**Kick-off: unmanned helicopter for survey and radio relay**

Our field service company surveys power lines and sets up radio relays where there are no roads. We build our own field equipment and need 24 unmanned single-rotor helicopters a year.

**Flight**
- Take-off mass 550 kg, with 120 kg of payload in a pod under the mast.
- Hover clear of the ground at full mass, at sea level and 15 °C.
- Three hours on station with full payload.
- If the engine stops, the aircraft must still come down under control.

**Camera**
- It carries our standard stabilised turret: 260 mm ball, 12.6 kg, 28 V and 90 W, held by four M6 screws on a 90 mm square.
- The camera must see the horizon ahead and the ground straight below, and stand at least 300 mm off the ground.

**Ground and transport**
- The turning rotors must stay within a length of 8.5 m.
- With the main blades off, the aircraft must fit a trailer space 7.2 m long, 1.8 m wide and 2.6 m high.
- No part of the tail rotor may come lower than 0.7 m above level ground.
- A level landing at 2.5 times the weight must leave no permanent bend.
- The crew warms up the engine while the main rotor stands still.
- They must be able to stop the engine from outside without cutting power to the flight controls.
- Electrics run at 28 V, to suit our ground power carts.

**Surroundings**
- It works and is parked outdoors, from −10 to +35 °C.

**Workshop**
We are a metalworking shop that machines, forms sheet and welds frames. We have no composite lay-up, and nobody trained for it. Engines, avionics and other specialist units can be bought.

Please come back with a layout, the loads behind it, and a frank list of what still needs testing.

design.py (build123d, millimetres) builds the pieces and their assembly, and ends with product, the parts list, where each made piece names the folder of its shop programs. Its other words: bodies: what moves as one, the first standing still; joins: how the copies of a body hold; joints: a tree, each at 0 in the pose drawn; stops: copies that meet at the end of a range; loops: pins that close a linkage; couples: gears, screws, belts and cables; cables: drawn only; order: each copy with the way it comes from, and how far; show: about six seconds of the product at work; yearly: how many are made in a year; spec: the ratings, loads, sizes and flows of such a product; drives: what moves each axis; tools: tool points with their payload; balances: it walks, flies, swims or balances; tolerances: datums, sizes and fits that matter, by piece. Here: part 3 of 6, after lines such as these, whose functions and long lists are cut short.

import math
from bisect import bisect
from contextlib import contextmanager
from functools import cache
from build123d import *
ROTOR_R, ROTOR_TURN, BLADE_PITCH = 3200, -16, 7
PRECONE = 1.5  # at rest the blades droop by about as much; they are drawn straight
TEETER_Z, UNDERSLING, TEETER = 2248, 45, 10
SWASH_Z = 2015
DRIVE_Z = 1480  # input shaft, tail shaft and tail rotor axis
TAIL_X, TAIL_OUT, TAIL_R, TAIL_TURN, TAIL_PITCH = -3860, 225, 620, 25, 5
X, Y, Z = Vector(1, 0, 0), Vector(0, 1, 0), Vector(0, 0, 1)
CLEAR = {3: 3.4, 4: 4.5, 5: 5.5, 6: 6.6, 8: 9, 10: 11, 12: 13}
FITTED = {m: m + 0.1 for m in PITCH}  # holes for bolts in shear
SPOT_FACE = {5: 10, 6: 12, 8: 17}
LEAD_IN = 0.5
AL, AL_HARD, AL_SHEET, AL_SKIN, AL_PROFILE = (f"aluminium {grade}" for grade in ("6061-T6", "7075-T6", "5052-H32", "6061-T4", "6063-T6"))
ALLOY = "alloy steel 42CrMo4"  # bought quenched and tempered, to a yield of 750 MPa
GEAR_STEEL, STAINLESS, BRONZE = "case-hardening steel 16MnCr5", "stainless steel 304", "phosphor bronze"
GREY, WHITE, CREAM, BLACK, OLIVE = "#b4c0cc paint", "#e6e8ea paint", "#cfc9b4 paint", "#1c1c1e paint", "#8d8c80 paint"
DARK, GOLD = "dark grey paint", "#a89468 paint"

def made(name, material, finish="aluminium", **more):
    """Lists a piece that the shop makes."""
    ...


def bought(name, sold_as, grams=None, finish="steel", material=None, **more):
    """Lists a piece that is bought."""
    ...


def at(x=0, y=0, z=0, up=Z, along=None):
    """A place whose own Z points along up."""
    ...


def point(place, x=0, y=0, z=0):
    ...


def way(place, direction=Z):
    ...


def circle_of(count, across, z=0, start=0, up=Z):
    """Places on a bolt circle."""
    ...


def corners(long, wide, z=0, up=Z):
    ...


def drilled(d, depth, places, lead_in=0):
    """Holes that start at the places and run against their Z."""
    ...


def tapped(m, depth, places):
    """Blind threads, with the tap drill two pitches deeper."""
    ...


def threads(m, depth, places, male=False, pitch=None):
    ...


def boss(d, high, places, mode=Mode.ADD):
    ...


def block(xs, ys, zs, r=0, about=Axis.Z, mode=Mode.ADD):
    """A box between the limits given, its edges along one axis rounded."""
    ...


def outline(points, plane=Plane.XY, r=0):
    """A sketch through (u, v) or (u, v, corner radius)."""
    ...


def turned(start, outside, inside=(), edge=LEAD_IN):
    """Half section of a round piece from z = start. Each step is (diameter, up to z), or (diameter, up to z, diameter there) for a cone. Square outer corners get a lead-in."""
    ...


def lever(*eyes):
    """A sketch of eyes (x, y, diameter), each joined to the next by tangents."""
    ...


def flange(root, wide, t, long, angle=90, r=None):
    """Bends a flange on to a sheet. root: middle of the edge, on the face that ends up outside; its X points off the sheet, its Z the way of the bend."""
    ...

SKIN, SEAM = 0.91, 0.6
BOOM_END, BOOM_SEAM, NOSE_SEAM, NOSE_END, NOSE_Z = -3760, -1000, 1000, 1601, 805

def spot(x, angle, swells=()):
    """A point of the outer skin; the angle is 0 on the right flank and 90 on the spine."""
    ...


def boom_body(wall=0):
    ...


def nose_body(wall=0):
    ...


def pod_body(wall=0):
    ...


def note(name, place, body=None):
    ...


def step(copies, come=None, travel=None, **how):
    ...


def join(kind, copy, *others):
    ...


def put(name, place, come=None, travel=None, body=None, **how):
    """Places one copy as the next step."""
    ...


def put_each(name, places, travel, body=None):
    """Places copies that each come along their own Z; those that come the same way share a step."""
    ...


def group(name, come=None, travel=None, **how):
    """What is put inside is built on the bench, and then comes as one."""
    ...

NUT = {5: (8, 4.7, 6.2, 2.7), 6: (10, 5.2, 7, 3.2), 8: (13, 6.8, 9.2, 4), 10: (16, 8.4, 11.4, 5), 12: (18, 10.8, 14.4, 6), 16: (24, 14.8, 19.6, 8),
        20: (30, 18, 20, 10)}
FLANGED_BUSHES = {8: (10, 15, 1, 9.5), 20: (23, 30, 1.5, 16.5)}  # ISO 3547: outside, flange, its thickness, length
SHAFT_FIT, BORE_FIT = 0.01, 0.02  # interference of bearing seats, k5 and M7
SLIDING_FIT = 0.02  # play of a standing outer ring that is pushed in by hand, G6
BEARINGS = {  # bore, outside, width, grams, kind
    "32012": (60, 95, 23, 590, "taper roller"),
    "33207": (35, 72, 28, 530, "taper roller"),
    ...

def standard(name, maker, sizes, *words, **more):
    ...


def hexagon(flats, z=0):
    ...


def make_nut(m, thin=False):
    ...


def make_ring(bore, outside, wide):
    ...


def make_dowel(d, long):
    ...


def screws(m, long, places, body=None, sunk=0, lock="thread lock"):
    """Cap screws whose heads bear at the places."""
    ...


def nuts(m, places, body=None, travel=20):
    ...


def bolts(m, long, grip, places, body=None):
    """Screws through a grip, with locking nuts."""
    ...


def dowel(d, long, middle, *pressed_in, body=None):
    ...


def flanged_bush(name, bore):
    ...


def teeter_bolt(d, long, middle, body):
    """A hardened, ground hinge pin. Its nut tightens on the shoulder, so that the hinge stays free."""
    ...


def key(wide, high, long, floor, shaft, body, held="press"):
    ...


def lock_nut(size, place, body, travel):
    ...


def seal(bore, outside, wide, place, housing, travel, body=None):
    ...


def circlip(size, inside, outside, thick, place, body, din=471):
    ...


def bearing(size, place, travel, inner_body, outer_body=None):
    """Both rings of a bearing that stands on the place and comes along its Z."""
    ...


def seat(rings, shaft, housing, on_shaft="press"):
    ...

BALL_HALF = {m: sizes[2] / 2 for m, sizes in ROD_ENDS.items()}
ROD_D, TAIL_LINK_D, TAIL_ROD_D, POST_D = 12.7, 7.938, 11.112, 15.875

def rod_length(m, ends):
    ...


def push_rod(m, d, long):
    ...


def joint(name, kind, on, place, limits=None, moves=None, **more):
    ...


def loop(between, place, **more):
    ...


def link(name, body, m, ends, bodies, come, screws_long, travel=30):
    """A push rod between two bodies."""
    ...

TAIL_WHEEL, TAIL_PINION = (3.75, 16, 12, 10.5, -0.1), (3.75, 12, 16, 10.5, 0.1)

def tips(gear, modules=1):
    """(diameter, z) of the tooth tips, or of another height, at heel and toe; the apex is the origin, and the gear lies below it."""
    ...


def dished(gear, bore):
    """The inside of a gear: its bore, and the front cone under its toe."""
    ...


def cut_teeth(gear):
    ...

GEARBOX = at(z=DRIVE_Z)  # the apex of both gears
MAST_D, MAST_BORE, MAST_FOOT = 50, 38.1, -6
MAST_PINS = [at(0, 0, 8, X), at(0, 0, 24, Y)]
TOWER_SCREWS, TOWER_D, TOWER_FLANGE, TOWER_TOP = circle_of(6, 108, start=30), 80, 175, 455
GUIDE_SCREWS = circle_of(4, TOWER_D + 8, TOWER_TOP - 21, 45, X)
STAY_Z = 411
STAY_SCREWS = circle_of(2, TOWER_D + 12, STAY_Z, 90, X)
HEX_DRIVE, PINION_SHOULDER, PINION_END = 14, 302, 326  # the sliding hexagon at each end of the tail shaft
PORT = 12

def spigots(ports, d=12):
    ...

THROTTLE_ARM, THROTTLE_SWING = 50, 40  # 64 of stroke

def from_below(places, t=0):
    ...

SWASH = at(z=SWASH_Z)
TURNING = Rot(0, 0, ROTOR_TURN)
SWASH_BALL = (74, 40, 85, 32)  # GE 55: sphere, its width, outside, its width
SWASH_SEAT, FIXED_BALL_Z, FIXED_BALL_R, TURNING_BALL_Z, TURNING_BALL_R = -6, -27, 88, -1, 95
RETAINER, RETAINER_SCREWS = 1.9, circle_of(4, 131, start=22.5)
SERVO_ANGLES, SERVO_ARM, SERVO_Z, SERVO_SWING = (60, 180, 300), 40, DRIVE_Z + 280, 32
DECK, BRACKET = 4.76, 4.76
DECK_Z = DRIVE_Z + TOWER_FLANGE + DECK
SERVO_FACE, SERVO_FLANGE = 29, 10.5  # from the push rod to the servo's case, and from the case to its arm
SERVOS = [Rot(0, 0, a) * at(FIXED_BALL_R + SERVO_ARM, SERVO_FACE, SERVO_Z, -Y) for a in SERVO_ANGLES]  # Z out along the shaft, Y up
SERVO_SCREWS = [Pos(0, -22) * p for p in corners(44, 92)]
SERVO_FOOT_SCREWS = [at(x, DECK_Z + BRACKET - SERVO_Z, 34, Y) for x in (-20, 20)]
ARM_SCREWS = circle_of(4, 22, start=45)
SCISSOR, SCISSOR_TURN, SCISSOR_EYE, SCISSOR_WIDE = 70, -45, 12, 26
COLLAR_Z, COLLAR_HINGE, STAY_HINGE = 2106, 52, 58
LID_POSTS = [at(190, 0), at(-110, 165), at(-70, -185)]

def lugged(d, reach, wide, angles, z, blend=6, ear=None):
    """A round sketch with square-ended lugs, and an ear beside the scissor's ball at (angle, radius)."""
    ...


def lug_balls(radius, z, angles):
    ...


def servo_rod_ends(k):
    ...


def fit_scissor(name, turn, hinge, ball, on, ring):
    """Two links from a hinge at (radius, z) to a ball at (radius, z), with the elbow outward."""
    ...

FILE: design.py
def fit_swashplate():
    with group("servo deck", Z, 650):
        put("Servo deck", at(z=DECK_Z - DECK))
        put_each("Lid post", [at(z=DECK_Z) * p for p in LID_POSTS], 5)
        screws(5, 16, from_below([at(z=DECK_Z) * p for p in LID_POSTS], DECK))
        for servo in SERVOS:
            put("Servo bracket", servo, Z, 20)
            bolts(6, 20, BRACKET + DECK, [servo * p for p in SERVO_FOOT_SCREWS])
    screws(6, 25, [Pos(0, 0, DECK_Z) * p for p in TOWER_SCREWS])
    for k, servo in enumerate(SERVOS):
        body = f"servo {k + 1}"
        step([note("Swashplate servo", servo), note("Swashplate servo output", servo, body)], -way(servo), 16)
        screws(5, 12, [servo * Pos(0, 0, BRACKET) * p for p in SERVO_SCREWS])
        put("Servo arm", servo, way(servo), 12, body)
        screws(5, 16, [servo * Pos(0, 0, SERVO_FACE - BALL_HALF[8]) * p for p in ARM_SCREWS], body)
        joint(body, "hinge", "airframe", servo * at(up=-Z), [-SERVO_SWING, SERVO_SWING])
    put("Scissor stay", GEARBOX, Z, 400)
    screws(5, 12, [GEARBOX * p for p in STAY_SCREWS])
    put("Swashplate guide", GEARBOX, Z, 380)
    screws(5, 10, [GEARBOX * p for p in GUIDE_SCREWS])
    with group("swashplate", Z, 300):
        fixed = put("Swashplate fixed ring", SWASH, body="fixed ring")
        race = join("press", note("Swashplate ball race", SWASH, "fixed ring"), fixed)
        step([race, note("Swashplate ball", SWASH, "swashplate ball")], Z, 40)
        with group("turning ring", Z, 40):
            turning = put("Swashplate turning ring", TURNING * SWASH, body="turning ring")
            seat(bearing("61819", SWASH * at(z=SWASH_SEAT), 20, "fixed ring", "turning ring"), fixed, turning)
            put("Swashplate retainer", TURNING * SWASH * at(z=SWASH_SEAT + 13), Z, 10, "turning ring")
            screws(4, 12, [TURNING * SWASH * at(z=SWASH_SEAT + 13 + RETAINER) * p for p in RETAINER_SCREWS], "turning ring")
        join("snap", circlip(95, 91.5, 104, 3, SWASH * at(z=SWASH_SEAT + 13.05), "fixed ring"), fixed)
        join("snap", circlip(85, 78, 88.5, 3, SWASH * at(z=SWASH_BALL[3] / 2 + 0.05), "fixed ring", 472), fixed)
    joint("collective", "slide", "airframe", SWASH, [-22, 22], "swashplate ball")
    joint("cyclic", "ball", "swashplate ball", SWASH, [-10, 10], "fixed ring")
    joint("turning ring", "hinge", "fixed ring", SWASH)
    for k in range(len(SERVOS)):
        ends = servo_rod_ends(k)
        link("Servo rod", f"servo rod {k + 1}", 8, ends, (f"servo {k + 1}", "fixed ring"), way(ends[0]) + way(ends[1]), (30, 30))
    fit_scissor("fixed scissor", Rot(), (STAY_HINGE, DRIVE_Z + STAY_Z), (FIXED_BALL_R, SWASH_Z + FIXED_BALL_Z), "airframe", "fixed ring")
    turn = TURNING * Rot(0, 0, SCISSOR_TURN)
    collar = put("Drive collar", turn * at(z=COLLAR_Z), Z, 200, "mast")
    dowel(6, 80, turn * at(z=COLLAR_Z, up=Y), collar, "Mast-1", body="mast")
    fit_scissor("drive scissor", turn, (COLLAR_HINGE, COLLAR_Z), (TURNING_BALL_R, SWASH_Z + TURNING_BALL_Z), "mast", "turning ring")


# ---------------------------------------------------------------- main rotor
HUB = TURNING * at(z=TEETER_Z)
# Along each arm Z runs out the blade, X to its trailing edge and Y up. The rotor turns clockwise from above.
ARM = Pos(0, 0, -UNDERSLING) * Rot(0, -PRECONE, 0) * at(up=X, along=Y)
ARMS = [HUB * Rot(0, 0, turn) * ARM for turn in (0, 180)]
HUB_TOP, HUB_FOOT, HUB_WIDE, HUB_PLATE, TEETER_PIN = 22, -80, 62.8, 12.7, 20
HUB_PIN = at(z=-55, up=Y)
ROOT_WIDE, ROOT_HIGH, ROOT_FROM, ROOT_TO = 66, 48, 48, 112
ROOT_BOLTS = [at(0, y, z, X) for y in (-12, 12) for z in (63, 97)]
SPINDLE_D, NEEDLE_AT = 30 + SHAFT_FIT, 139
SHOULDER_D, SHOULDER_AT, SPINDLE_FILLET = 46, 126, 6  # a radius ring bridges the fillet and seats the needle bearing
THRUST_AT, THRUST_TO, SPINDLE_THREAD = 180, 244, 23  # four angular-contact bearings in tandem
GRIP_D, GRIP_FROM, FORK_FROM, GRIP_TO, RETAINER_FROM = 72, 148, 292, 378, 134
HORN_R, HORN_ANGLE = 110, 31
HORN_WIDE, HORN_SPREAD, HORN_FLARE, HORN_FOOT = 20, 80, 78, 16  # its arm, its foot, where the one flares to the other, and the foot's thickness
GRIP_SCREWS = circle_of(12, 84, start=HORN_ANGLE - 45)
HORN_SCREWS, SHORT_GRIP_SCREWS = GRIP_SCREWS[:4], GRIP_SCREWS[4:]
FORK, BLADE_BOLTS = (48, 44), (326, 360)
MAIN_SECTION = (190, 22.8, 50.5, 2.1, (44.45, 15.875), (55, 86, 116), 0)
TAIL_SECTION = (100, 14, 27, 1.5, (25.4, 9.525), (35, 59), 3.2)  # the bar lies aft, toward the line of the blade's pull
MAIN_SPAN, TAIL_SPAN = (382, 560, ROTOR_R - 200), (152, 215, TAIL_R - 6)  # root, end of the root taper, end of the profile
BALANCE_ROD, BALANCE_AT, BOND, CLOSURE = 12.7, -32, 0.1, 1.52
TIP_STUB, TIP_CORE_AFT, TIP_CORE_OUT, TIP_CORE_THICK = 50, 90, 115, 4.76  # the tip bar spreads to a plate that carries the swept tip


def airfoil(chord, thick, count=24, edge=0):
    """The upper side of a NACA 00 section, from the nose to a trailing edge of that thickness."""
    shares = [(1 - math.cos(math.pi * k / count)) / 2 for k in range(count + 1)]
    return [(chord * s, 5 * thick * (0.2969 * s**0.5 - 0.126 * s - 0.3516 * s**2 + 0.2843 * s**3 - 0.1036 * s**4) + edge / 2 * s) for s in shares]


def wing_section(chord, thick, nose, z=0):
    upper, lower = ([(x - nose, side * y) for x, y in airfoil(chord, thick, edge=1.6)] for side in (1, -1))
    with BuildSketch(Plane.XY.offset(z)) as sketch:
        with BuildLine():
            ThreePointArc(upper[1], upper[0], lower[1])
            for side in (upper, lower):
                Spline(*side[1:])
            Line(upper[-1], lower[-1])
        make_face()
    return sketch.sketch


def root_taper(section, span):
    """The plane that cuts the trailing side away at a blade's root; its Z points at what is cut off."""
    start, end = Vector(section[6] + section[4][0] / 2 + 4, 0, span[0]), Vector(section[0] - section[2], 0, span[1])
    return Plane(start, end - start, Y.cross(end - start))

def blade_profile(section, z=0):
    chord, thick, nose, wall, bar, webs, aft = section
    inner = [(x - nose, y - wall) for x, y in airfoil(chord, thick, 60, 1.6)]
    half = lambda x: next(a[1] + (b[1] - a[1]) * (x - a[0]) / (b[0] - a[0]) for a, b in zip(inner, inner[1:]) if b[0] > x)
    with BuildSketch(Plane.XY.offset(z)) as sketch:
        add(wing_section(chord, thick, nose))
        with Locations((aft, 0)):
            Rectangle(bar[0] + 2 * BOND, bar[1] + 2 * BOND, mode=Mode.SUBTRACT)
        for a, b in zip((aft + bar[0] / 2 + BOND, *webs), webs):
            add(outline([(a + wall, -half(a + wall)), (b, -half(b)), (b, half(b)), (a + wall, half(a + wall))], r=1), mode=Mode.SUBTRACT)
        with Locations((BALANCE_AT if section == MAIN_SECTION else -16, 0)):
            Circle(BALANCE_ROD / 2 + BOND if section == MAIN_SECTION else 3.6, mode=Mode.SUBTRACT)
    return sketch.sketch


def blade(section, span):
    with BuildPart() as part:
        extrude(blade_profile(section, span[0]), span[2] - span[0], dir=Z)
        split(bisect_by=root_taper(section, span), keep=Keep.BOTTOM)
    return part.part


def root_closure(section, span):
    """The strip that shuts the cells at the root taper."""
    cut, (chord, thick, nose) = root_taper(section, span), section[:3]
    edge = [((x - nose - cut.origin.X) / cut.x_dir.X, y) for x, y in airfoil(chord, thick, 120, 1.6) if cut.origin.X < x - nose < 0.97 * chord - nose][::4]
    with BuildPart() as part:
        with BuildSketch():
            with BuildLine():
                sides = [Spline(*((u, side * y) for u, y in edge)) for side in (1, -1)]
                for end in (0, 1):
                    Line(sides[0] @ end, sides[1] @ end)
            make_face()
        extrude(amount=CLOSURE)
    return part.part


@made("Mast", ALLOY, "blackened steel")
def make_mast():
    top = TEETER_Z + HUB_TOP - DRIVE_Z
    across = lambda place: GEARBOX.inverse() * place * Pos(0, 0, 30)
    with BuildPart() as part:
        revolve(turned(MAST_FOOT, [(MAST_D - 0.02, top)], [(MAST_BORE, top)], 0), Axis.Z)
        drilled(12, 60, [*(across(GEARBOX * p) for p in MAST_PINS), across(HUB * HUB_PIN)])
        drilled(TEETER_PIN, 60, [across(HUB * at(up=Y))])
        drilled(6, 60, [across(TURNING * Rot(0, 0, SCISSOR_TURN) * at(z=COLLAR_Z, up=Y))])
    return part.part


@made("Mast cap", AL, CREAM)
def make_mast_cap():
    with BuildPart() as part:
        revolve(turned(-9, [(MAST_BORE - 0.2, 0), (MAST_D - 1, 2), (MAST_D - 1, 6, 30)]), Axis.Z)
    return part.part


@made("Hub block", ALLOY, CREAM)
def make_hub_block():
    stop = round(point(Rot(0, TEETER, 0) * ARM, 0, -ROOT_HIGH / 2, ROOT_FROM).X - 0.05, 1)  # the spindles' roots meet its ends
    with BuildPart() as part:
        block((-stop, stop), (-HUB_WIDE / 2, HUB_WIDE / 2), (HUB_FOOT, HUB_TOP), 14)
        drilled(MAST_D, 60, [at(z=HUB_TOP), at(z=HUB_FOOT, up=-Z)], LEAD_IN)
        drilled(TEETER_PIN, HUB_WIDE, [at(0, HUB_WIDE / 2, 0, Y)])
        drilled(12, HUB_WIDE, [HUB_PIN * Pos(0, 0, HUB_WIDE / 2)])
    return part.part


@made("Hub plate", AL_HARD, CREAM)
def make_hub_plate():
    edge = [point(ARM, 0, y, ROOT_TO + 1) for y in (-ROOT_HIGH / 2 - 3, ROOT_HIGH / 2 + 3)]
    side = [(edge[0].X, edge[0].Z, 10), (edge[1].X, edge[1].Z, 10), (62, edge[1].Z, 30)]
    with BuildPart() as part:
        extrude(outline([*side, (0, 34, 26), *((-x, z, r) for x, z, r in side[::-1])]), HUB_PLATE)
        boss(FLANGED_BUSHES[TEETER_PIN][0], HUB_PLATE, [at()], Mode.SUBTRACT)
        boss(FITTED[10], HUB_PLATE, [at(s * p.X, p.Z) for p in ((ARM * bolt).position for bolt in ROOT_BOLTS) for s in (-1, 1)], Mode.SUBTRACT)
    return part.part


@made("Spindle", ALLOY, CREAM, threads=threads(30, SPINDLE_THREAD, [at(z=THRUST_TO + SPINDLE_THREAD)], True, 1.5))
def make_spindle():
    with BuildPart() as part:
        block((-ROOT_WIDE / 2, ROOT_WIDE / 2), (-ROOT_HIGH / 2, ROOT_HIGH / 2), (ROOT_FROM, ROOT_TO), 4)
        revolve(turned(ROOT_TO, [(SHOULDER_D, SHOULDER_AT), (SPINDLE_D, THRUST_TO + SPINDLE_THREAD)], edge=0), Axis.Z)
        fillet(part.edges().filter_by_position(Axis.Z, SHOULDER_AT - 1, SHOULDER_AT + 1).sort_by(SortBy.RADIUS)[0], SPINDLE_FILLET)
        chamfer(part.edges().sort_by(Axis.Z)[-1], 1)
        drilled(FITTED[10], ROOT_WIDE, [p * Pos(0, 0, ROOT_WIDE / 2) for p in ROOT_BOLTS])
    return part.part


@made("Radius ring", ALLOY, "steel")
def make_radius_ring():
    bore = SPINDLE_D + 0.2
    with BuildPart() as part:
        revolve(turned(SHOULDER_AT, [(SHOULDER_D, SHOULDER_AT + 4), (SHOULDER_D, NEEDLE_AT - 3, 36), (36, NEEDLE_AT)],
                [(bore + 2 * SPINDLE_FILLET, SHOULDER_AT + SPINDLE_FILLET, bore), (bore, NEEDLE_AT)], 0.3), Axis.Z)
    return part.part


@made("Spindle spacer", ALLOY, "steel")
def make_spindle_spacer():
    with BuildPart() as part:
        revolve(turned(NEEDLE_AT + 17, [(37, THRUST_AT)], [(SPINDLE_D + 0.2, THRUST_AT)]), Axis.Z)
    return part.part


@made("Grip retainer", AL_HARD, BLACK)
def make_grip_retainer():
    with BuildPart() as part:
        revolve(turned(RETAINER_FROM, [(96, GRIP_FROM), (61.94, THRUST_AT)], [(47 - BORE_FIT, NEEDLE_AT + 17), (42, THRUST_AT - 8), (52, THRUST_AT)]), Axis.Z)
        boss(49.5, 2, [at(z=NEEDLE_AT - 2)], Mode.SUBTRACT)  # groove for a DIN 472 circlip 47
        drilled(CLEAR[6], 14, [Pos(0, 0, GRIP_FROM) * p for p in HORN_SCREWS])
        drilled(6, 14, [Pos(0, 0, GRIP_FROM) * p for p in SHORT_GRIP_SCREWS])
    return part.part


@made("Blade grip", AL_HARD, CREAM)
def make_blade_grip():
    gap, tine = MAIN_SECTION[4][1] / 2 + 0.04, FORK[1] / 2
    side = [(tine + 9, FORK_FROM - 1), (tine + 9, FORK_FROM), (tine, FORK_FROM, 7.5), (tine, GRIP_TO, 5), (gap, GRIP_TO, 1), (gap, FORK_FROM + 3, 7.5)]
    with BuildPart() as part:
        extrude(outline([*side, *((-y, *rest) for y, *rest in side[::-1])], Plane.YZ), FORK[0] / 2, both=True)
        boss(GRIP_D - 4, GRIP_TO, [at()], Mode.INTERSECT)
        revolve(turned(GRIP_FROM, [(96, GRIP_FROM + 10), (GRIP_D, FORK_FROM - 6), (GRIP_D, FORK_FROM, GRIP_D - 4)],
                [(62 - BORE_FIT, THRUST_TO + 0.1), (52, THRUST_TO + SPINDLE_THREAD + 4), (0, FORK_FROM)]), Axis.Z)
        drilled(CLEAR[6], 10, [Pos(0, 0, GRIP_FROM + 10) * p for p in GRIP_SCREWS])
        drilled(FITTED[12], FORK[1], [at(0, tine, z, Y) for z in BLADE_BOLTS])
    return part.part


@made("Pitch horn", AL_HARD, CREAM)
def make_pitch_horn():
    """It widens from the ball to a foot that spans four of the grip's screws."""
    foot, tip, end = RETAINER_FROM - HORN_FOOT, BALL_HALF[8], HORN_R + 8
    flare = [(28, HORN_SPREAD / 2, 7), (HORN_FLARE, HORN_WIDE / 2, 20), (end, HORN_WIDE / 2)]
    with BuildPart() as part:
        extrude(outline([(0, foot), (62, foot, 20), (HORN_R - 8, 30, 20), (HORN_R - 8, tip), (end, tip), (end, 36, 20),
                (82, RETAINER_FROM, 30), (0, RETAINER_FROM)], Plane.XZ), HORN_SPREAD / 2, both=True)
        extrude(outline([(0, 0), *((x, -y, *r) for x, y, *r in flare), *flare[::-1]]), RETAINER_FROM, mode=Mode.INTERSECT)
        boss(SHOULDER_D + 6, HORN_FOOT, [at(z=foot)], Mode.SUBTRACT)
        drilled(6, HORN_FOOT, [Rot(0, 0, -HORN_ANGLE) * Pos(0, 0, RETAINER_FROM) * p for p in HORN_SCREWS])
        tapped(8, 14, [at(HORN_R, 0, tip, -Z)])
    return part.part


def pitch_link_ends(k):
    horn = ARMS[k] * Rot(0, 0, HORN_ANGLE - BLADE_PITCH) * at(HORN_R, up=-Z)
    return TURNING * SWASH * lug_balls(TURNING_BALL_R, TURNING_BALL_Z, (90, -90))[k], horn


@made("Pitch link", STAINLESS, "stainless steel")
def make_pitch_link():
    return push_rod(8, ROD_D, rod_length(8, pitch_link_ends(0)))


@made("Main rotor blade", AL_PROFILE, OLIVE)
def make_main_rotor_blade():
    return blade(MAIN_SECTION, MAIN_SPAN)


@made("Main root closure", AL, BLACK)
def make_main_root_closure():
    return root_closure(MAIN_SECTION, MAIN_SPAN)


def spar_bar(section, zs, play=0):
    wide, high = (size / 2 + play for size in section[4])
    block((section[6] - wide, section[6] + wide), (-high, high), zs)


@made("Root bar", ALLOY, DARK)
def make_root_bar():
    with BuildPart() as part:
        spar_bar(MAIN_SECTION, (FORK_FROM + 12, 760))
        drilled(FITTED[12], 20, [at(0, 10, z, Y) for z in BLADE_BOLTS])
    return part.part


@made("Balance rod", STAINLESS, "stainless steel")
def make_balance_rod():
    with BuildPart() as part:
        boss(BALANCE_ROD, MAIN_SPAN[2] - 1000, [at(BALANCE_AT, 0, 1000)])
    return part.part


def tip_core(root, play=0):
    """Outline of the plate in a swept tip, from the corners at its root."""
    front, aft, out = -MAIN_SECTION[4][0] / 2 - play, TIP_CORE_AFT + play, TIP_CORE_OUT + play
    return outline([(front, 0), *root, (aft, root[-1][1]), (aft, out, 8), (20, out, 8), (front, TIP_STUB + play)], Plane.XZ)


@made("Tip bar", AL)
def make_tip_bar():
    side = MAIN_SECTION[4][0] / 2
    with BuildPart() as part:
        spar_bar(MAIN_SECTION, (-90, TIP_STUB))
        extrude(tip_core([(side, 0), (side, 6, 5)]), TIP_CORE_THICK / 2, both=True)
    return part.part


@made("Swept tip", "ASA", OLIVE)
def make_swept_tip():
    chord, thick, nose = MAIN_SECTION[:3]
    rows = [(0, 0, 0), (50, 5, 0), (100, 27, 2), (150, 74, 7), (ROTOR_R - MAIN_SPAN[2], 160, 15)]  # z, and how far nose and trailing edge fall back
    with BuildPart() as part:
        loft([wing_section(chord - front + back, thick * (chord - front + back) / chord, nose - front, z) for z, front, back in rows])
        wide, high = (size / 2 + BOND for size in MAIN_SECTION[4])
        extrude(outline([(-high, 0), (high, 0), (high, TIP_STUB + 1), (0, TIP_STUB + 12), (-high, TIP_STUB + 1)], Plane.YZ), wide + 0.2, both=True,
                mode=Mode.SUBTRACT)
        extrude(tip_core([(0, 0)], BOND + 0.2), TIP_CORE_THICK / 2 + BOND, both=True, mode=Mode.SUBTRACT)
    return part.part


def fit_main_rotor():
    hub = put("Hub block", HUB, Z, 110, "mast")
    join("glue", put("Mast cap", HUB * at(z=HUB_TOP), Z, 15, "mast"), "Mast-1")
    dowel(12, 60, HUB * HUB_PIN, hub, "Mast-1", body="mast")
    for side in (1, -1):
        place = HUB * at(0, side * ROOT_WIDE / 2, 0, side * Y, -side * X)
        with group(f"hub plate {side:+}", way(place), 25):
            plate = put("Hub plate", place, body="teeter")
            join("press", put(flanged_bush("Teeter bush", TEETER_PIN), place, -way(place), 20, "teeter"), plate)
    teeter_bolt(TEETER_PIN, 100, HUB * at(up=Y), "mast")
    joint("teeter", "hinge", "mast", HUB * at(up=Y), [-TEETER, TEETER], holds_by="load")
    for k, arm in enumerate(ARMS):
        body, pitched, out = f"blade pitch {k + 1}", arm * Rot(0, 0, -BLADE_PITCH), way(arm)
        with group(f"grip {k + 1}", out, 80):
            spindle = put("Spindle", arm, body="teeter")
            put("Radius ring", arm, out, 150, "teeter")
            with group(f"grip retainer {k + 1}", out, 140):
                retainer = put("Grip retainer", pitched, body=body)
                seat(bearing("NA4906", arm * at(z=NEEDLE_AT + 17, up=-Z), 30, "teeter", body), spindle, retainer)
                join("snap", circlip(47, 42, 49.5, 1.75, arm * at(z=NEEDLE_AT - 0.05, up=-Z), body, 472), retainer)
            put("Spindle spacer", arm, out, 120, "teeter")
            thrust = [bearing("7206", arm * at(z=z), 95, "teeter", body) for z in range(THRUST_AT, THRUST_TO, BEARINGS["7206"][2])]
            lock_nut("KMT6", arm * at(z=THRUST_TO), "teeter", 30)
            grip = put("Blade grip", pitched, out, 130, body)
            for rings in thrust:
                seat(rings, spindle, grip)
            screws(6, 25, [pitched * Pos(0, 0, GRIP_FROM + 10) * p for p in SHORT_GRIP_SCREWS], body)
        bolts(10, 110, ROOT_WIDE + 2 * HUB_PLATE, [arm * p * Pos(0, 0, ROOT_WIDE / 2 + HUB_PLATE) for p in ROOT_BOLTS], "teeter")
        horn = pitched * Rot(0, 0, HORN_ANGLE)
        put("Pitch horn", horn, way(horn, X), 30, body)
        screws(6, 40, [pitched * Pos(0, 0, GRIP_FROM + 10) * p for p in HORN_SCREWS], body)
        joint(body, "hinge", "teeter", arm * at(z=THRUST_AT, up=-Z), [-15, 15])
        ends = pitch_link_ends(k)
        link("Pitch link", f"pitch link {k + 1}", 8, ends, ("turning ring", body), way(ends[0]) + way(ends[1]), (30, 30))
        with group(f"main blade {k + 1}", out, 90):
            profile = put("Main rotor blade", pitched, body=body)
            tip = pitched * at(z=MAIN_SPAN[2])
            join("glue", put("Root bar", pitched, -out, 400, body), profile)
            join("glue", put("Balance rod", pitched, out, 2050, body), profile)
            bar = join("glue", put("Tip bar", tip, out, 100, body), profile)
            join("glue", put("Swept tip", tip, out, TIP_CORE_OUT + 10, body), bar)
            closure = pitched * root_taper(MAIN_SECTION, MAIN_SPAN).location
            join("glue", put("Main root closure", closure, way(closure), 20, body), profile)
        bolts(12, 60, FORK[1], [pitched * at(0, FORK[1] / 2, z, Y) for z in BLADE_BOLTS], body)


# ---------------------------------------------------------------- tail gearbox
# Quill and cartridge go on with liquid flange sealant.
TAIL = at(TAIL_X, 0, DRIVE_Z, -Y, X)  # Z runs out along the rotor shaft, Y up
TAIL_INPUT = TAIL * at(up=X, along=Z)  # Z runs forward along the input shaft
TAIL_ROTOR = TAIL * Rot(0, 0, -TAIL_TURN)
TAIL_CASE_D, TAIL_CASE_BORE, TAIL_CASE_BACK, TAIL_CASE_FLOOR, TAIL_CASE_FRONT, TAIL_NECK = 84, 62, -50, -35, 42, 48
NECK_SCREWS, QUILL_SCREWS = corners(62, 62), circle_of(4, 73, start=45)
INPUT_BEARINGS, QUILL_BEARING, TAIL_GEAR_BACK = (34, 76), 92, 46
SOCKET_AT, SOCKET_D, NECK_BORE, TAIL_SHAFT_D = 103, 62, 66, 17 + SHAFT_FIT
SOCKET_SCREWS, SOCKET_BOLTS, SOCKET_CABLE = circle_of(4, SOCKET_D - 1, 69, up=X), circle_of(4, 75, start=45), at(0, -37.5)
TOP_SCREWS = [at(x, TAIL_CASE_D / 2, -41, Y) for x in (10, 30)]
UNDER_SCREWS = [at(x, -TAIL_CASE_D / 2, z, -Y) for x, z in ((10, -41), (30, -41), (24, 22))]
TAIL_GEAR_PIN, HALF_TOOTH = at(z=40, up=X), 180 / TAIL_PINION[1]


@made("Tail gear case", AL, DARK)
def make_tail_gear_case():
    r = TAIL_CASE_D / 2
    with BuildPart() as part:
        boss(TAIL_CASE_D, TAIL_CASE_FRONT - TAIL_CASE_BACK, [at(z=TAIL_CASE_BACK)])
        block((0, TAIL_NECK), (-r, r), (TAIL_CASE_BACK, TAIL_CASE_FRONT))
        drilled(TAIL_CASE_BORE, TAIL_CASE_FRONT - TAIL_CASE_FLOOR, [at(z=TAIL_CASE_FRONT)], LEAD_IN)
        drilled(32 + SLIDING_FIT, 9, [at(z=TAIL_CASE_FLOOR)])
        drilled(26, 10, [at(z=TAIL_CASE_FLOOR)])
        neck = at(TAIL_NECK, up=X, along=Z)
        drilled(NECK_BORE, TAIL_NECK - 10, [neck], LEAD_IN)
        tapped(5, 11, [neck * p for p in NECK_SCREWS] + [at(z=TAIL_CASE_FRONT) * p for p in QUILL_SCREWS] + TOP_SCREWS + UNDER_SCREWS)
        drilled(PORT, 8, [at(z=TAIL_CASE_BACK, up=-Z)])
    return part.part


@made("Tail input gear", GEAR_STEEL, "steel")
def make_tail_input_gear():
    (heel, toe), clip = tips(TAIL_WHEEL), -INPUT_BEARINGS[1] - 10
    with BuildPart() as part:
        revolve(turned(-107, [(TAIL_SHAFT_D, clip - 1.1), (16.2, clip), (TAIL_SHAFT_D, -INPUT_BEARINGS[0]), (24, -32), (heel[0], heel[1]),
                (heel[0], toe[1], toe[0])], dished(TAIL_WHEEL, 0), 0.3), Axis.Z)
        extrude(hexagon(HEX_DRIVE - 0.06, -130), 23)
        cut_teeth(TAIL_WHEEL)
    return part.part


@made("Tail pinion", GEAR_STEEL, "steel")
def make_tail_pinion():
    heel, toe = tips(TAIL_PINION)
    with BuildPart() as part:
        revolve(turned(-TAIL_GEAR_BACK, [(30, -34), (heel[0], heel[1]), (heel[0], toe[1], toe[0])], dished(TAIL_PINION, TAIL_SHAFT_D)), Axis.Z)
        cut_teeth(TAIL_PINION)
        drilled(5, 32, [Pos(0, 0, -80) * TAIL_GEAR_PIN * Pos(0, 0, 16)])
    return part.part


@made("Tail input cartridge", AL_HARD, DARK)
def make_tail_input_cartridge():
    near, far = INPUT_BEARINGS
    with BuildPart() as part:
        revolve(turned(near, [(NECK_BORE - 0.04, TAIL_NECK), (100, TAIL_NECK + 6), (49.96, far + 21)],
                [(47 - BORE_FIT, near + 14), (40, near + 16), (22, far - 2), (29, far), (35 - BORE_FIT, far + 21)]), Axis.Z)
        drilled(CLEAR[5], 6, [at(z=TAIL_NECK + 6) * p for p in NECK_SCREWS])
        tapped(5, 14, SOCKET_SCREWS)
    return part.part


@made("Tail quill", AL, CREAM)
def make_tail_quill():
    face, nose = TAIL_CASE_FRONT, QUILL_BEARING + 20
    with BuildPart() as part:
        revolve(turned(face - 6, [(TAIL_CASE_BORE - 0.04, face), (TAIL_CASE_D - 1, face + 6), (56, QUILL_BEARING - 12, 44), (44, nose)],
                [(37, QUILL_BEARING - 1), (35 - BORE_FIT, QUILL_BEARING + 10), (28, nose - 7), (35 - BORE_FIT, nose)]), Axis.Z)
        drilled(CLEAR[5], 6, [at(z=face + 6) * p for p in QUILL_SCREWS])
    return part.part


@made("Tail socket", AL, DARK)
def make_tail_socket():
    with BuildPart() as part:
        revolve(turned(61, [(SOCKET_D, SOCKET_AT - 7), (88, SOCKET_AT)], [(50, SOCKET_AT)]), Axis.Z)
        boss(SPOT_FACE[5], 2, SOCKET_SCREWS, Mode.SUBTRACT)
        drilled(CLEAR[5], 8, SOCKET_SCREWS)
        drilled(5, 7, [at(z=SOCKET_AT) * p for p in SOCKET_BOLTS])
        drilled(8.5, 7, [at(z=SOCKET_AT) * SOCKET_CABLE])
    return part.part


# ---------------------------------------------------------------- tail rotor and its pitch control
TAIL_ARMS = [TAIL_ROTOR * Rot(0, 0, turn) * at(z=TAIL_OUT, up=X, along=-Y) for turn in (0, 180)]  # as the main arms; the forward blade rises
TAIL_HUB_LONG, TAIL_HUB_FACE, TAIL_SPINDLE, TAIL_BOSS_D, TAIL_GRIP_D, TAIL_GRIP_TO = 28, 19, 25, 52, 60, 140
TAIL_TEETER, TAIL_TEETER_PIN, TAIL_FLATS = 5, 8, 14  # the hub rocks on the shaft, and the horns take pitch off the blade that flaps ahead
TAIL_HUB_SLOT, TANG_FILLET = TAIL_FLATS + 2 * FLANGED_BUSHES[TAIL_TEETER_PIN][2] + 0.25, 7
TAIL_THRUST_BORE, TAIL_GRIP_BORE, TAIL_THRUST_HIGH, TAIL_THRUST_WASHER = 30, 52, 16, 4.25  # of the roller thrust bearing 81206; it sizes the grip
TAIL_BUSH_D, TAIL_THRUST_AT, THRUST_COLLAR = 28, 46, 8
TAIL_SHOULDER, TAIL_THRUST_TO = TAIL_THRUST_AT + 2, TAIL_THRUST_AT + TAIL_THRUST_HIGH  # the nut clamps the collar's sleeve on the spindle's shoulder
TAIL_STUD, TAIL_STUD_PITCH, TAIL_STUD_THREAD, TAIL_STUD_TO = 20, 1.5, 27, 93
TAIL_ROOT_NECK, TAIL_ROOT_BORE, TAIL_BOLT = 35, 40, 8  # the blade's root is a cup round the nut
HORN_FACE, BOLT_FACE = TAIL_BOSS_D / 2 - 1, TAIL_GRIP_D / 2 - 1  # spot faces on the grip's boss and on its barrel
TAIL_HORN, TAIL_HORN_AT, TAIL_LINK = 35, 32, 60
TAIL_BOLTS = [Rot(0, 0, -TAIL_PITCH) * at(0, 0, z, Y) for z in (100, 126)]
HORN_SEAT, WEIGHT_SEAT = at(-HORN_FACE, 0, TAIL_HORN_AT, -X), Rot(0, 0, -TAIL_PITCH) * at(0, -HORN_FACE, TAIL_HORN_AT, -Y)
PITCH_RING_AT, SLIDER_KEY_AT = 134, 150
PITCH_RING_GROOVE = (39, 1.6)  # for a DIN 472 circlip 37
CRANK_OUT, CRANK_IN, CRANK_THICK, CRANK_PLATE = 50, 55, 6.35, 4.76
CRANK = at(TAIL_X + CRANK_OUT, -PITCH_RING_AT, DRIVE_Z - TAIL_CASE_D / 2 - CRANK_PLATE - 1)  # on its upper face
SERVO_PAD, PAD = at(-3390, -81, 1369, -Y, X) * Rot(0, 0, -10), 3.04  # outer face of the tail servo's plate
PAD_POSTS = [at(x, -81, z, -Y) for x, z in ((-3341, 1300), (-3319, 1344))]
PAD_LUG = SERVO_PAD * at(-74, 62)  # beside the push rod, where the plate is screwed to a frame of the boom
FLAT_SERVO_AT, FLAT_SERVO_SHAFT, FLAT_SERVO_SCREWS, FLAT_SERVO_DEEP = at(-25, -32), at(-30, 52, 20, Y, Z), corners(80, 84), 40
FLAT_SERVO_PLUG = at(25, 64, 20, Y)
FLAT_ARM, FLAT_ARM_SCREWS, COVER_BOSSES = 25, circle_of(4, 17, start=45), [at(x, y, FLAT_SERVO_DEEP) for x, y in ((-30, -30), (36, 36))]


@made("Tail rotor shaft", ALLOY, "steel")
def make_tail_rotor_shaft():
    """Thick between its bearings, so that it runs under its first bending speed."""
    flats_from, end = TAIL_OUT - TAIL_HUB_LONG / 2 - 2, TAIL_OUT + TAIL_HUB_LONG / 2 + 1
    with BuildPart() as part:
        revolve(turned(-43.5, [(15 + SHAFT_FIT, TAIL_CASE_FLOOR), (TAIL_SHAFT_D - 0.01, TAIL_GEAR_BACK), (30, QUILL_BEARING - 3), (21, QUILL_BEARING),
                (TAIL_SHAFT_D, end)], edge=0.3), Axis.Z)
        drilled(5, 32, [Rot(0, 0, TAIL_TURN + 180 - HALF_TOOTH) * TAIL_GEAR_PIN * Pos(0, 0, 16)])
        for side in (-1, 1):
            block((-10, 10), sorted((side * TAIL_FLATS / 2, side * 10)), (flats_from, end), mode=Mode.SUBTRACT)
        drilled(TAIL_TEETER_PIN, TAIL_FLATS, [at(0, TAIL_FLATS / 2, TAIL_OUT, Y)])
        with BuildSketch(Plane((5.5, 0, SLIDER_KEY_AT), Z, X)):
            SlotOverall(56, 5)
        extrude(amount=4, mode=Mode.SUBTRACT)
    return part.part


@made("Tail hub", ALLOY, GOLD, threads=threads(TAIL_STUD, TAIL_STUD_THREAD, [at(z=s * TAIL_STUD_TO, up=s * Z) for s in (1, -1)], True, TAIL_STUD_PITCH))
def make_tail_hub():
    face, end, spindle, tilt = TAIL_HUB_FACE, TAIL_SHOULDER, TAIL_SPINDLE - 0.04, math.radians(TAIL_TEETER)
    stop = round(TAIL_SHAFT_D / 2 / math.cos(tilt) + TAIL_HUB_LONG / 2 * math.tan(tilt), 1)  # the shaft meets the slot's ends
    with BuildPart() as part:
        revolve(turned(-TAIL_STUD_TO, [(TAIL_STUD, -end), (spindle, -face), (36, face), (spindle, end), (TAIL_STUD, TAIL_STUD_TO)]), Axis.Z)
        block((-20, 20), (-TAIL_HUB_LONG / 2, TAIL_HUB_LONG / 2), (-TAIL_STUD_TO, TAIL_STUD_TO), mode=Mode.INTERSECT)
        block((-TAIL_HUB_SLOT / 2, TAIL_HUB_SLOT / 2), (-15, 15), (-stop, stop), 2.2, Axis.Y, Mode.SUBTRACT)
        drilled(FLANGED_BUSHES[TAIL_TEETER_PIN][0], 40, [at(20, up=X)])
    return part.part


@made("Tail grip", AL_HARD, GOLD, threads=threads(8, 10, [WEIGHT_SEAT]))
def make_tail_grip():
    d, swell = TAIL_BOSS_D, TAIL_THRUST_AT - 7
    with BuildPart() as part:
        revolve(turned(TAIL_HUB_FACE + 0.2, [(d - 8, 23, d), (d, swell), (d, swell + 4, TAIL_GRIP_D), (TAIL_GRIP_D, TAIL_GRIP_TO)],
                [(TAIL_BUSH_D, TAIL_THRUST_AT), (TAIL_GRIP_BORE, TAIL_GRIP_TO)]), Axis.Z)
        boss(SPOT_FACE[6], 2, [HORN_SEAT, WEIGHT_SEAT], Mode.SUBTRACT)
        boss(SPOT_FACE[TAIL_BOLT], 2, [p * at(z=s * BOLT_FACE, up=s * Z) for p in TAIL_BOLTS for s in (-1, 1)], Mode.SUBTRACT)
        drilled(5, 13, [HORN_SEAT])
        drilled(8, 13, [WEIGHT_SEAT])
        drilled(FITTED[TAIL_BOLT], 2 * BOLT_FACE, [p * Pos(0, 0, BOLT_FACE) for p in TAIL_BOLTS])
    return part.part


@made("Thrust collar", ALLOY, "steel")
def make_thrust_collar():
    """Its sleeve carries the bearing's shaft washer and guides the cage, and its flange backs the whole raceway."""
    rim = TAIL_GRIP_BORE - 2.5
    with BuildPart() as part:
        revolve(turned(TAIL_SHOULDER - TAIL_THRUST_TO, [(TAIL_THRUST_BORE - 0.04, 0), (rim, 3), (rim, THRUST_COLLAR, 32)],
                [(TAIL_STUD + 0.1, THRUST_COLLAR)]), Axis.Z)
    return part.part


@made("Tail horn", STAINLESS, "stainless steel")
def make_tail_horn():
    long = TAIL_HORN - BALL_HALF[5] - HORN_FACE
    with BuildPart() as part:
        revolve(turned(0, [(11.5, 3), (11.5, long, 8)], [(FITTED[5], long)], 0), Axis.Z)
    return part.part


@made("Pitch weight", ALLOY, GOLD, threads=threads(8, 10, [at()], True))
def make_pitch_weight():
    """Stands across the chord, and cancels the 20 N m with which the spinning blade tries to lie flat."""
    with BuildPart() as part:
        revolve(turned(-10, [(8, -2), (6, 0), (11.5, 16), (11.5, 23, 32), (32, 44)]), Axis.Z)
        drilled(5, 40, [at(20, 0, 35, X)])
    return part.part


@made("Tail blade root", AL_HARD, WHITE)
def make_tail_blade_root():
    (wide, high), aft, tip = TAIL_SECTION[4], TAIL_SECTION[6], TAIL_SPAN[0] + 108
    beside = (TAIL_SPAN[0] - 1 - TANG_FILLET, tip + TANG_FILLET + 1)
    plug, floor = TAIL_GRIP_BORE - 0.06, TAIL_GRIP_TO - 7
    with BuildPart() as part:
        revolve(turned(86, [(plug, TAIL_GRIP_TO), (plug, beside[0], TAIL_ROOT_NECK), (TAIL_ROOT_NECK, tip)], [(TAIL_ROOT_BORE, floor), (0, tip)]), Axis.Z)
        for side in (-1, 1):
            block((-40, 40), sorted((side * high / 2, side * 40)), beside, TANG_FILLET, Axis.X, Mode.SUBTRACT)
            block(sorted((aft + side * wide / 2, side * 40)), (-40, 40), beside, TANG_FILLET, Axis.Y, Mode.SUBTRACT)
        drilled(FITTED[TAIL_BOLT], 2 * BOLT_FACE, [Rot(0, 0, TAIL_PITCH) * p * Pos(0, 0, BOLT_FACE) for p in TAIL_BOLTS])
    return part.part


@made("Tail rotor blade", AL_PROFILE, WHITE)
def make_tail_rotor_blade():
    return blade(TAIL_SECTION, TAIL_SPAN)


@made("Tail root closure", AL, WHITE)
def make_tail_root_closure():
    return root_closure(TAIL_SECTION, TAIL_SPAN)


@made("Tail tip cap", "ASA", WHITE)
def make_tail_tip_cap():
    with BuildPart() as part:
        extrude(wing_section(*TAIL_SECTION[:3]), TAIL_R - TAIL_SPAN[2], dir=Z)
        spar_bar(TAIL_SECTION, (-15, 0), -BOND / 2)
    return part.part


@made("Pitch slider", AL_HARD, CREAM)
def make_pitch_slider():
    ring, arms, face = PITCH_RING_AT, TAIL_OUT - TAIL_LINK, TAIL_HORN - BALL_HALF[5]
    half = [(14, -12, 10), (TAIL_HORN_AT + 6, 12, 4), (TAIL_HORN_AT + 6, face), (TAIL_HORN_AT - 6, face), (TAIL_HORN_AT - 6, 20, 3.5), (-4, 17, 10)]
    with BuildPart() as part:
        revolve(turned(ring - 8, [(25 + SHAFT_FIT, ring - 4.8), (23.9, ring - 3.5), (25 + SHAFT_FIT, ring + 3.5), (27, ring + 7), (30, arms - 5)], edge=0), Axis.Z)
        extrude(outline([*half, *((-x, -y, *r) for x, y, *r in half)], Plane.XY.offset(arms - 5)), 10)
        drilled(17.07, 60, [at(z=arms + 5)])
        block((0, 10.7), (-2.53, 2.53), (ring - 9, arms + 6), mode=Mode.SUBTRACT)
        tapped(5, 9, [at(s * TAIL_HORN_AT, s * face, arms, s * Y) for s in (-1, 1)])
    return part.part


@made("Pitch ring", AL_HARD, DARK)
def make_pitch_ring():
    with BuildPart() as part:
        extrude(lugged(45, 45, 20, [-90], -6.5), 15.5)
        drilled(37 - BORE_FIT, 12.5, [at(z=9)], LEAD_IN)
        boss(*PITCH_RING_GROOVE, [at(z=3.5)], Mode.SUBTRACT)
        drilled(34.5, 15.5, [at(z=9)])
        with BuildSketch(Plane((0, -45, 0), X, Y)):
            SlotOverall(9, 6.06)
        extrude(amount=12, mode=Mode.SUBTRACT)
    return part.part


@made("Crank bracket", AL_HARD, CREAM)
def make_crank_bracket():
    holes = [(CRANK.inverse() * TAIL * p).position for p in UNDER_SCREWS]
    with BuildPart() as part:
        extrude(outline([(-12, -12, 10), (12, -12, 10), (12, 30, 20), (holes[1].X + 12, 92, 20), (holes[1].X + 12, holes[1].Y + 9, 6),
                (holes[0].X - 9, holes[0].Y + 9, 6), (holes[0].X - 9, 85, 20)]), CRANK_PLATE)
        boss(CLEAR[5], CRANK_PLATE, [at(p.X, p.Y) for p in holes], Mode.SUBTRACT)
        boss(CLEAR[6], CRANK_PLATE, [at()], Mode.SUBTRACT)
    return part.part


@made("Bell crank", AL_HARD, CREAM)
def make_bell_crank():
    with BuildPart() as part:
        extrude(lever((-CRANK_OUT, 0, 16), (0, 0, 22), (0, CRANK_IN, 16)), -CRANK_THICK)
        for d, place in ((6, at(-CRANK_OUT)), (10, at()), (5, at(0, CRANK_IN))):
            drilled(d, CRANK_THICK, [place])
    return part.part


@made("Crank pin", ALLOY, "steel", threads=threads(6, 9.5, [at(z=-5.5)], True))
def make_crank_pin():
    with BuildPart() as part:
        revolve(turned(-15, [(5.98, -5.5), (4.6, -3.9), (5.98, 0), (11, 1.5), (6, 13.5)], edge=0.3), Axis.Z)
    return part.part


@made("Crank bush", BRONZE, "brass")
def make_crank_bush():
    with BuildPart() as part:
        revolve(turned(-CRANK_THICK - 2.1, [(16, -CRANK_THICK - 0.1), (9.95, 1)], [(6.1, 1)], 0.3), Axis.Z)
    return part.part


FLAT_SERVO = "flat brushless rotary servo actuator 28 V 2 A, 15 N m, with gearbox and absolute encoder"


@bought("Flat servo", FLAT_SERVO, 900, BLACK, AL, threads=threads(5, 10, [p * at(up=-Z) for p in FLAT_SERVO_SCREWS] + COVER_BOSSES))
def make_flat_servo():
    with BuildPart() as part:
        block((-50, 50), (-52, 52), (0, FLAT_SERVO_DEEP), 5)
        spigots({"plug": FLAT_SERVO_PLUG}, 14)
        drilled(16.1, 14, [FLAT_SERVO_SHAFT])
        drilled(5, 10, [p * at(up=-Z) for p in FLAT_SERVO_SCREWS] + COVER_BOSSES)
    return part.part


@bought("Flat servo output", FLAT_SERVO, 45, threads=threads(4, 7, [Pos(0, 0, 8) * p for p in FLAT_ARM_SCREWS]))
def make_flat_servo_output():
    with BuildPart() as part:
        revolve(turned(-14, [(16, 0.5), (24, 8)]), Axis.Z)
        drilled(4, 7, [Pos(0, 0, 8) * p for p in FLAT_ARM_SCREWS])
    return part.part


def flat_arm(long):
    with BuildPart() as part:
        extrude(lever((0, 0, 27), (long, 0, 14)), CRANK_THICK)
        boss(CLEAR[4], CRANK_THICK, FLAT_ARM_SCREWS, Mode.SUBTRACT)
        boss(5, CRANK_THICK, [at(long)], Mode.SUBTRACT)
    return part.part


@made("Short servo arm", AL_HARD)
def make_short_servo_arm():
    return flat_arm(FLAT_ARM)


@made("Throttle arm", AL_HARD)
def make_throttle_arm():
    return flat_arm(THROTTLE_ARM)

def fit_flat_servo(place, plate, arm, body, swing):
    shaft = place * FLAT_SERVO_SHAFT
    with group(f"{body} with its arm", way(place), 25):
        step([note("Flat servo", place), note("Flat servo output", shaft, body)])
        put(arm, shaft * Pos(0, 0, 8), way(shaft), 10, body)
        screws(4, 12, [shaft * Pos(0, 0, 8 + CRANK_THICK) * p for p in FLAT_ARM_SCREWS], body)
    screws(5, 10, [place * p * at(z=-plate, up=-Z) for p in FLAT_SERVO_SCREWS])
    joint(body, "hinge", "airframe", shaft, [-swing, swing])


@made("Tail servo plate", AL)
def make_tail_servo_plate():
    with BuildPart() as part:
        extrude(outline([(-84, -90), (86, -90), (86, 22), (-12, 22), (-60, 73), (-84, 73, 10)], r=14), -PAD)
        drilled(CLEAR[5], PAD, [FLAT_SERVO_AT * p for p in FLAT_SERVO_SCREWS])
        drilled(CLEAR[6], PAD, [SERVO_PAD.inverse() * p for p in (*PAD_POSTS, PAD_LUG)])
    return part.part


@made("Tail servo cover", "ASA", "#d3c88c plastic")
def make_tail_servo_cover():
    bosses, top = [FLAT_SERVO_AT * p for p in COVER_BOSSES], 61
    with BuildPart() as part:
        block((-92, 92), (-97, 97), (0, top), 20)
        chamfer(part.edges().group_by(Axis.Z)[-1], 2.5)
        block((-89, 89), (-94, 94), (0, top - 3), 17, mode=Mode.SUBTRACT)
        block((-95, -85), (22, 68), (0, 56), mode=Mode.SUBTRACT)
        boss(16, top - FLAT_SERVO_DEEP - 1, bosses)
        boss(CLEAR[5], 5, bosses, Mode.SUBTRACT)
        boss(10.5, 20, [p * Pos(0, 0, 3) for p in bosses], Mode.SUBTRACT)
    return part.part


def tail_link_ends(k):
    return [TAIL_ARMS[k] * at(-TAIL_HORN, y, TAIL_HORN_AT, -X) for y in (TAIL_LINK, 0)]


TAIL_ROD_ENDS = (SERVO_PAD * FLAT_SERVO_AT * FLAT_SERVO_SHAFT * at(FLAT_ARM, 0, 8 + CRANK_THICK + BALL_HALF[5]),
        CRANK * at(0, CRANK_IN, -CRANK_THICK - BALL_HALF[5], -Z))


@made("Tail pitch link", STAINLESS, "stainless steel")
def make_tail_pitch_link():
    return push_rod(5, TAIL_LINK_D, rod_length(5, tail_link_ends(0)))


@made("Tail push rod", AL_HARD, WHITE)
def make_tail_push_rod():
    return push_rod(5, TAIL_ROD_D, rod_length(5, TAIL_ROD_ENDS))


def fit_tail_rotor():
    out, rotor = way(TAIL), "tail rotor"
    with group("tail gearbox", -X, 90):
        put("Tail gear case", TAIL)
        with group("tail quill", out, 100):
            shaft = put("Tail rotor shaft", TAIL_ROTOR, body=rotor)
            gear = TAIL * at(up=-Z, along=-X) * Rot(0, 0, HALF_TOOTH)
            pinion = put("Tail pinion", gear, -out, 100, rotor)
            # it bears what hardening does to its hole
            pin = standard("Spring pin 5x30", make_dowel, (5, 30), "heavy coiled spring pin ISO 8748 5 x 30", material="spring steel")
            join("press", *put_each(pin, [gear * Pos(0, 0, -80) * TAIL_GEAR_PIN * Pos(0, 0, -15)], 35, rotor), pinion, shaft)
            # both bearings are pressed on to the bare shaft; the small one then slides into the case
            inner = bearing("6002", TAIL * at(z=TAIL_CASE_FLOOR, up=-Z), 20, rotor)
            outer = bearing("6003", TAIL * at(z=QUILL_BEARING), 160, rotor)
            quill = put("Tail quill", TAIL, out, 220)
            seal(17, 35, 7, TAIL * at(z=QUILL_BEARING + 13), quill, 150)
        join("press", inner[0], shaft)
        seat(outer, shaft, quill)
        screws(5, 14, [TAIL * at(z=TAIL_CASE_FRONT + 6) * p for p in QUILL_SCREWS])
        with group("tail input", X, 50):
            gear = put("Tail input gear", TAIL_INPUT * at(up=-Z), body="input shaft")
            near = bearing("6303", TAIL_INPUT * at(z=INPUT_BEARINGS[0]), 100, "input shaft")
            cartridge = put("Tail input cartridge", TAIL_INPUT, X, 100)
            seat(near, gear, cartridge)
            seat(bearing("6003", TAIL_INPUT * at(z=INPUT_BEARINGS[1]), 60, "input shaft"), gear, cartridge)
            join("snap", circlip(17, 16.2, 22, 1, TAIL_INPUT * at(z=INPUT_BEARINGS[1] + 10.05), "input shaft"), gear)
            seal(17, 35, 7, TAIL_INPUT * at(z=INPUT_BEARINGS[1] + 13), cartridge, 50)
        screws(5, 14, [TAIL_INPUT * at(z=TAIL_NECK + 6) * p for p in NECK_SCREWS])
        put("Tail oil plug", TAIL * at(z=TAIL_CASE_BACK, up=-Z), -out, 10)
        key(5, 5, 56, TAIL_ROTOR * at(5.5, 0, SLIDER_KEY_AT, X, Z), shaft, rotor)
        with group("pitch slider", out, 130):
            slider = put("Pitch slider", TAIL_ROTOR, body="pitch slider")
            with group("pitch ring", -out, 25):
                ring = put("Pitch ring", TAIL * at(z=PITCH_RING_AT), body="pitch ring")
                seat(bearing("61805", TAIL * at(z=PITCH_RING_AT - 3.5), 20, "pitch slider", "pitch ring"), slider, ring)
                join("snap", circlip(37, 31.8, PITCH_RING_GROOVE[0], 1.5, TAIL * at(z=PITCH_RING_AT + 3.55), "pitch ring", 472), ring)
            join("snap", circlip(25, 23.9, 30, 1.2, TAIL * at(z=PITCH_RING_AT - 3.55, up=-Z), "pitch slider"), slider)
        with group("bell crank", -Z, 30):
            put("Crank bracket", CRANK * Pos(0, 0, 1))
            with group("crank on its bush", -Z, 10):
                put("Crank bush", CRANK)
                put("Bell crank", CRANK, Z, 12, "bell crank")
                put("Crank pin", CRANK * at(-CRANK_OUT), Z, 20, "bell crank")
                nuts(6, from_below([CRANK * at(-CRANK_OUT)], CRANK_THICK), "bell crank")
                put(standard("Crank washer", make_ring, (10.1, 16, 0.9), "PTFE thrust washer 10 x 16 x 0.9", finish="white plastic", material="PTFE"),
                        CRANK * Pos(0, 0, 0.1), Z, 5)
            bolts(6, 25, CRANK_THICK + 3.1 + CRANK_PLATE, [CRANK * at(z=-CRANK_THICK - 2.1, up=-Z)])
        screws(5, 14, [TAIL * p * Pos(0, 0, CRANK_PLATE) for p in UNDER_SCREWS])
    screws(5, 12, [TAIL_INPUT * p for p in SOCKET_SCREWS])
    teeter, hinge = "tail teeter", TAIL_ARMS[0] * at(up=X)
    with group("tail hub", out, 40):
        hub, bush = put("Tail hub", TAIL_ARMS[0], body=teeter), flanged_bush("Tail teeter bush", TAIL_TEETER_PIN)
        for place in (TAIL_ARMS[0] * p for p in circle_of(2, TAIL_HUB_SLOT, up=X)):
            join("press", put(bush, place, body=teeter, path=[way(place) * -11, out * 25]), hub)
    teeter_bolt(TAIL_TEETER_PIN, 40, hinge, rotor)
    joint(rotor, "hinge", "airframe", TAIL * at(z=QUILL_BEARING))
    joint(teeter, "hinge", rotor, hinge, [-TAIL_TEETER, TAIL_TEETER], holds_by="load")
    joint("pitch slider", "slide", rotor, TAIL * at(z=SLIDER_KEY_AT), [-9.2, 9.2])
    joint("pitch ring", "hinge", "pitch slider", TAIL * at(z=PITCH_RING_AT))
    joint("bell crank", "hinge", "airframe", CRANK, [-10.6, 10.6])
    loop(["pitch ring", "bell crank"], CRANK * at(-CRANK_OUT, 0, 8), type="slot", along=X)
    for k, arm in enumerate(TAIL_ARMS):
        body, pitched, along = f"tail pitch {k + 1}", arm * Rot(0, 0, -TAIL_PITCH), way(arm)
        with group(f"tail grip {k + 1}", along, 70):
            grip = put("Tail grip", arm, body=body)
            bush = standard("Tail grip bush", make_ring, (TAIL_SPINDLE, TAIL_BUSH_D, 20), "PTFE-lined wrapped bush 25 x 28 x 20",
                    finish="brass", material=BRONZE)
            join("press", put(bush, arm * at(z=20), -along, 25, body), grip)
            put_each("Pitch weight", [arm * WEIGHT_SEAT], 15, body)
        caged = TAIL_THRUST_HIGH - TAIL_THRUST_WASHER
        washers = [("housing washer with rollers", (TAIL_THRUST_BORE + 2, TAIL_GRIP_BORE - 0.1, caged), 0, body, 77),
                ("shaft washer", (TAIL_THRUST_BORE, TAIL_GRIP_BORE - 0.2, TAIL_THRUST_WASHER), caged, teeter, 45)]
        sold_as = "cylindrical roller thrust bearing 81206, 30 x 52 x 16, static rating 134 kN"
        step([note(standard(f"Bearing 81206 {name}", make_ring, sizes, sold_as, grams, material="bearing steel 100Cr6"), arm * at(z=TAIL_THRUST_AT + z),
                on) for name, sizes, z, on, grams in washers], along, 110)
        put("Thrust collar", arm * at(z=TAIL_THRUST_TO), along, 100, teeter)
        # the bearing is packed with grease; the nut goes on with thread lock, to 180 N m, while a spanner holds the hub by its flats
        nut = standard("Locking nut M20x1.5", make_nut, (TAIL_STUD,), "all-metal self-locking hexagon nut ISO 10513 M20x1.5, full height, class 10",
                material=ALLOY, threads=threads(TAIL_STUD, NUT[TAIL_STUD][2], [at(z=NUT[TAIL_STUD][2])], pitch=TAIL_STUD_PITCH))
        put(nut, arm * at(z=TAIL_THRUST_TO + THRUST_COLLAR), along, 90, teeter)
        with group(f"tail blade {k + 1}", along, 70):
            profile = put("Tail rotor blade", pitched, body=body)
            join("glue", put("Tail blade root", pitched, -along, 120, body), profile)
            join("glue", put("Tail tip cap", pitched * at(z=TAIL_SPAN[2]), along, 20, body), profile)
            closure = pitched * root_taper(TAIL_SECTION, TAIL_SPAN).location
            join("glue", put("Tail root closure", closure, way(closure), 20, body), profile)
        bolts(TAIL_BOLT, 70, 2 * BOLT_FACE, [arm * p * Pos(0, 0, BOLT_FACE) for p in TAIL_BOLTS], body)  # in shear, tightened to 8 N m
        put_each("Tail horn", [arm * HORN_SEAT], 5, body)
        joint(body, "hinge", teeter, arm * at(z=TAIL_THRUST_AT, up=-Z), [-21, 21])
        ends = tail_link_ends(k)
        link("Tail pitch link", f"tail link {k + 1}", 5, ends, ("pitch slider", body), way(ends[0]), (20, 25))
    ends = TAIL_ROD_ENDS
    link("Tail push rod", "tail push rod", 5, ends, ("tail servo", "bell crank"), -Y, (18, 18), 20)
    put("Tail servo cover", SERVO_PAD, -Y, 70)
    screws(5, 10, [SERVO_PAD * FLAT_SERVO_AT * p * Pos(0, 0, 3) for p in COVER_BOSSES], sunk=20, lock="nylon patch")


# ---------------------------------------------------------------- frames under the skin
FRAME, STRONG_FRAME, FRAME_GAP = 1.9, 3.04, 5


@cache
def flank(body):
    return body().faces().filter_by(lambda face: face.center().Y < -20).sort_by(SortBy.AREA)[-1]


def on_skin(p):
    """The nearest place on the outer skin, with Z outward."""
    face = flank(boom_body if p.X < BOOM_SEAM else pod_body if p.X < NOSE_SEAM else nose_body)
    handed = lambda v: Vector(v.X, -v.Y if p.Y > 0 else v.Y, v.Z)
    nearest = face.closest_points(handed(p))[0]
    return at(*handed(nearest), handed(face.normal_at(nearest)), X)


def both_sides(x, *angles):
    return [on_skin(spot(x, a)) for angle in angles for a in (angle, 180 - angle)]


def under_skin(p):
    place = on_skin(p)
    return (place.position - p).dot(way(place))


def tab_face(frame, place, wide):
    """Where a frame's flat tab lies under the curved skin."""
    root = (frame.position - place.position).dot(way(frame)) / way(place, X).dot(way(frame))
    return place * Pos(0, 0, min(0, *(under_skin(point(place, x, y)) for x in (root + math.copysign(3, root), root / 2, 0, -math.copysign(10, root))
            for y in (-wide / 2, wide / 2))) - SKIN - 0.2)


def add_tabs(frame, t, places, wide, hole):
    """Bends a tab from the frame's rim to lie under each place on the skin."""
    for place in places:
        face = frame.inverse() * tab_face(frame, place, wide)
        q, n = face.position, way(face)
        up, out = Z * math.copysign(1, q.Z - t / 2), Vector(n.X, n.Y, 0).normalized()
        angle = math.atan2(n.dot(out), -n.dot(up))
        run, setback = abs(q.Z - t * (up.Z < 0)) / math.sin(angle), 2.5 * t * math.tan(angle / 2)
        root = at(*(q - (out * math.cos(angle) + up * math.sin(angle)) * run - out * setback), up, out)
        for xs, half, mode in (((-2 * t, 60), wide / 2 + 2 * t, Mode.SUBTRACT), ((-16, 0), wide / 2, Mode.ADD)):
            extrude(outline([(xs[0], -half), (xs[1], -half), (xs[1], half), (xs[0], half)], Plane(root)), t, mode=mode)
        flange(root, wide, t, run - setback + 10, math.degrees(angle))
        drilled(hole, t + 1, [face * Pos(0, 0, 0.5)])


def frame_rim(x, gap=FRAME_GAP, lean=8):
    """The pod's section at x, a little smaller, in a frame's own plane."""
    points = [spot(x, a) - Vector(0, n.Y, n.Z).normalized() * (gap + lean * abs(n.X)) for a in range(-90, 270, 15) for n in [way(on_skin(spot(x, a)))]]
    return Face(Wire([Edge.make_spline([Vector(p.Y, p.Z) for p in points[::-1]], periodic=True)]))


def clinch_nuts(sheet, t, places):
    for nut in put_each("Clinch nut", from_below(places, t), 5):
        join("press", nut, sheet)


def frame_with_nuts(name, frame, t, places):
    """Where the skin twists away from a flat tab, a washer shims it."""
    sheet, faces = put(name, frame), [tab_face(frame, p, PANEL_TAB) for p in places]
    clinch_nuts(sheet, t, faces)
    for face, place in zip(faces, places):
        if (face.position - place.position).length > SKIN + 1.1:
            join("glue", put(standard("Washer M5", make_ring, (5.3, 10, 1), "ISO7089 M5"), face, way(face), 5), sheet)
    return sheet


def side_of(places, side):
    return [p for p in places if p.position.Y * side > 0]
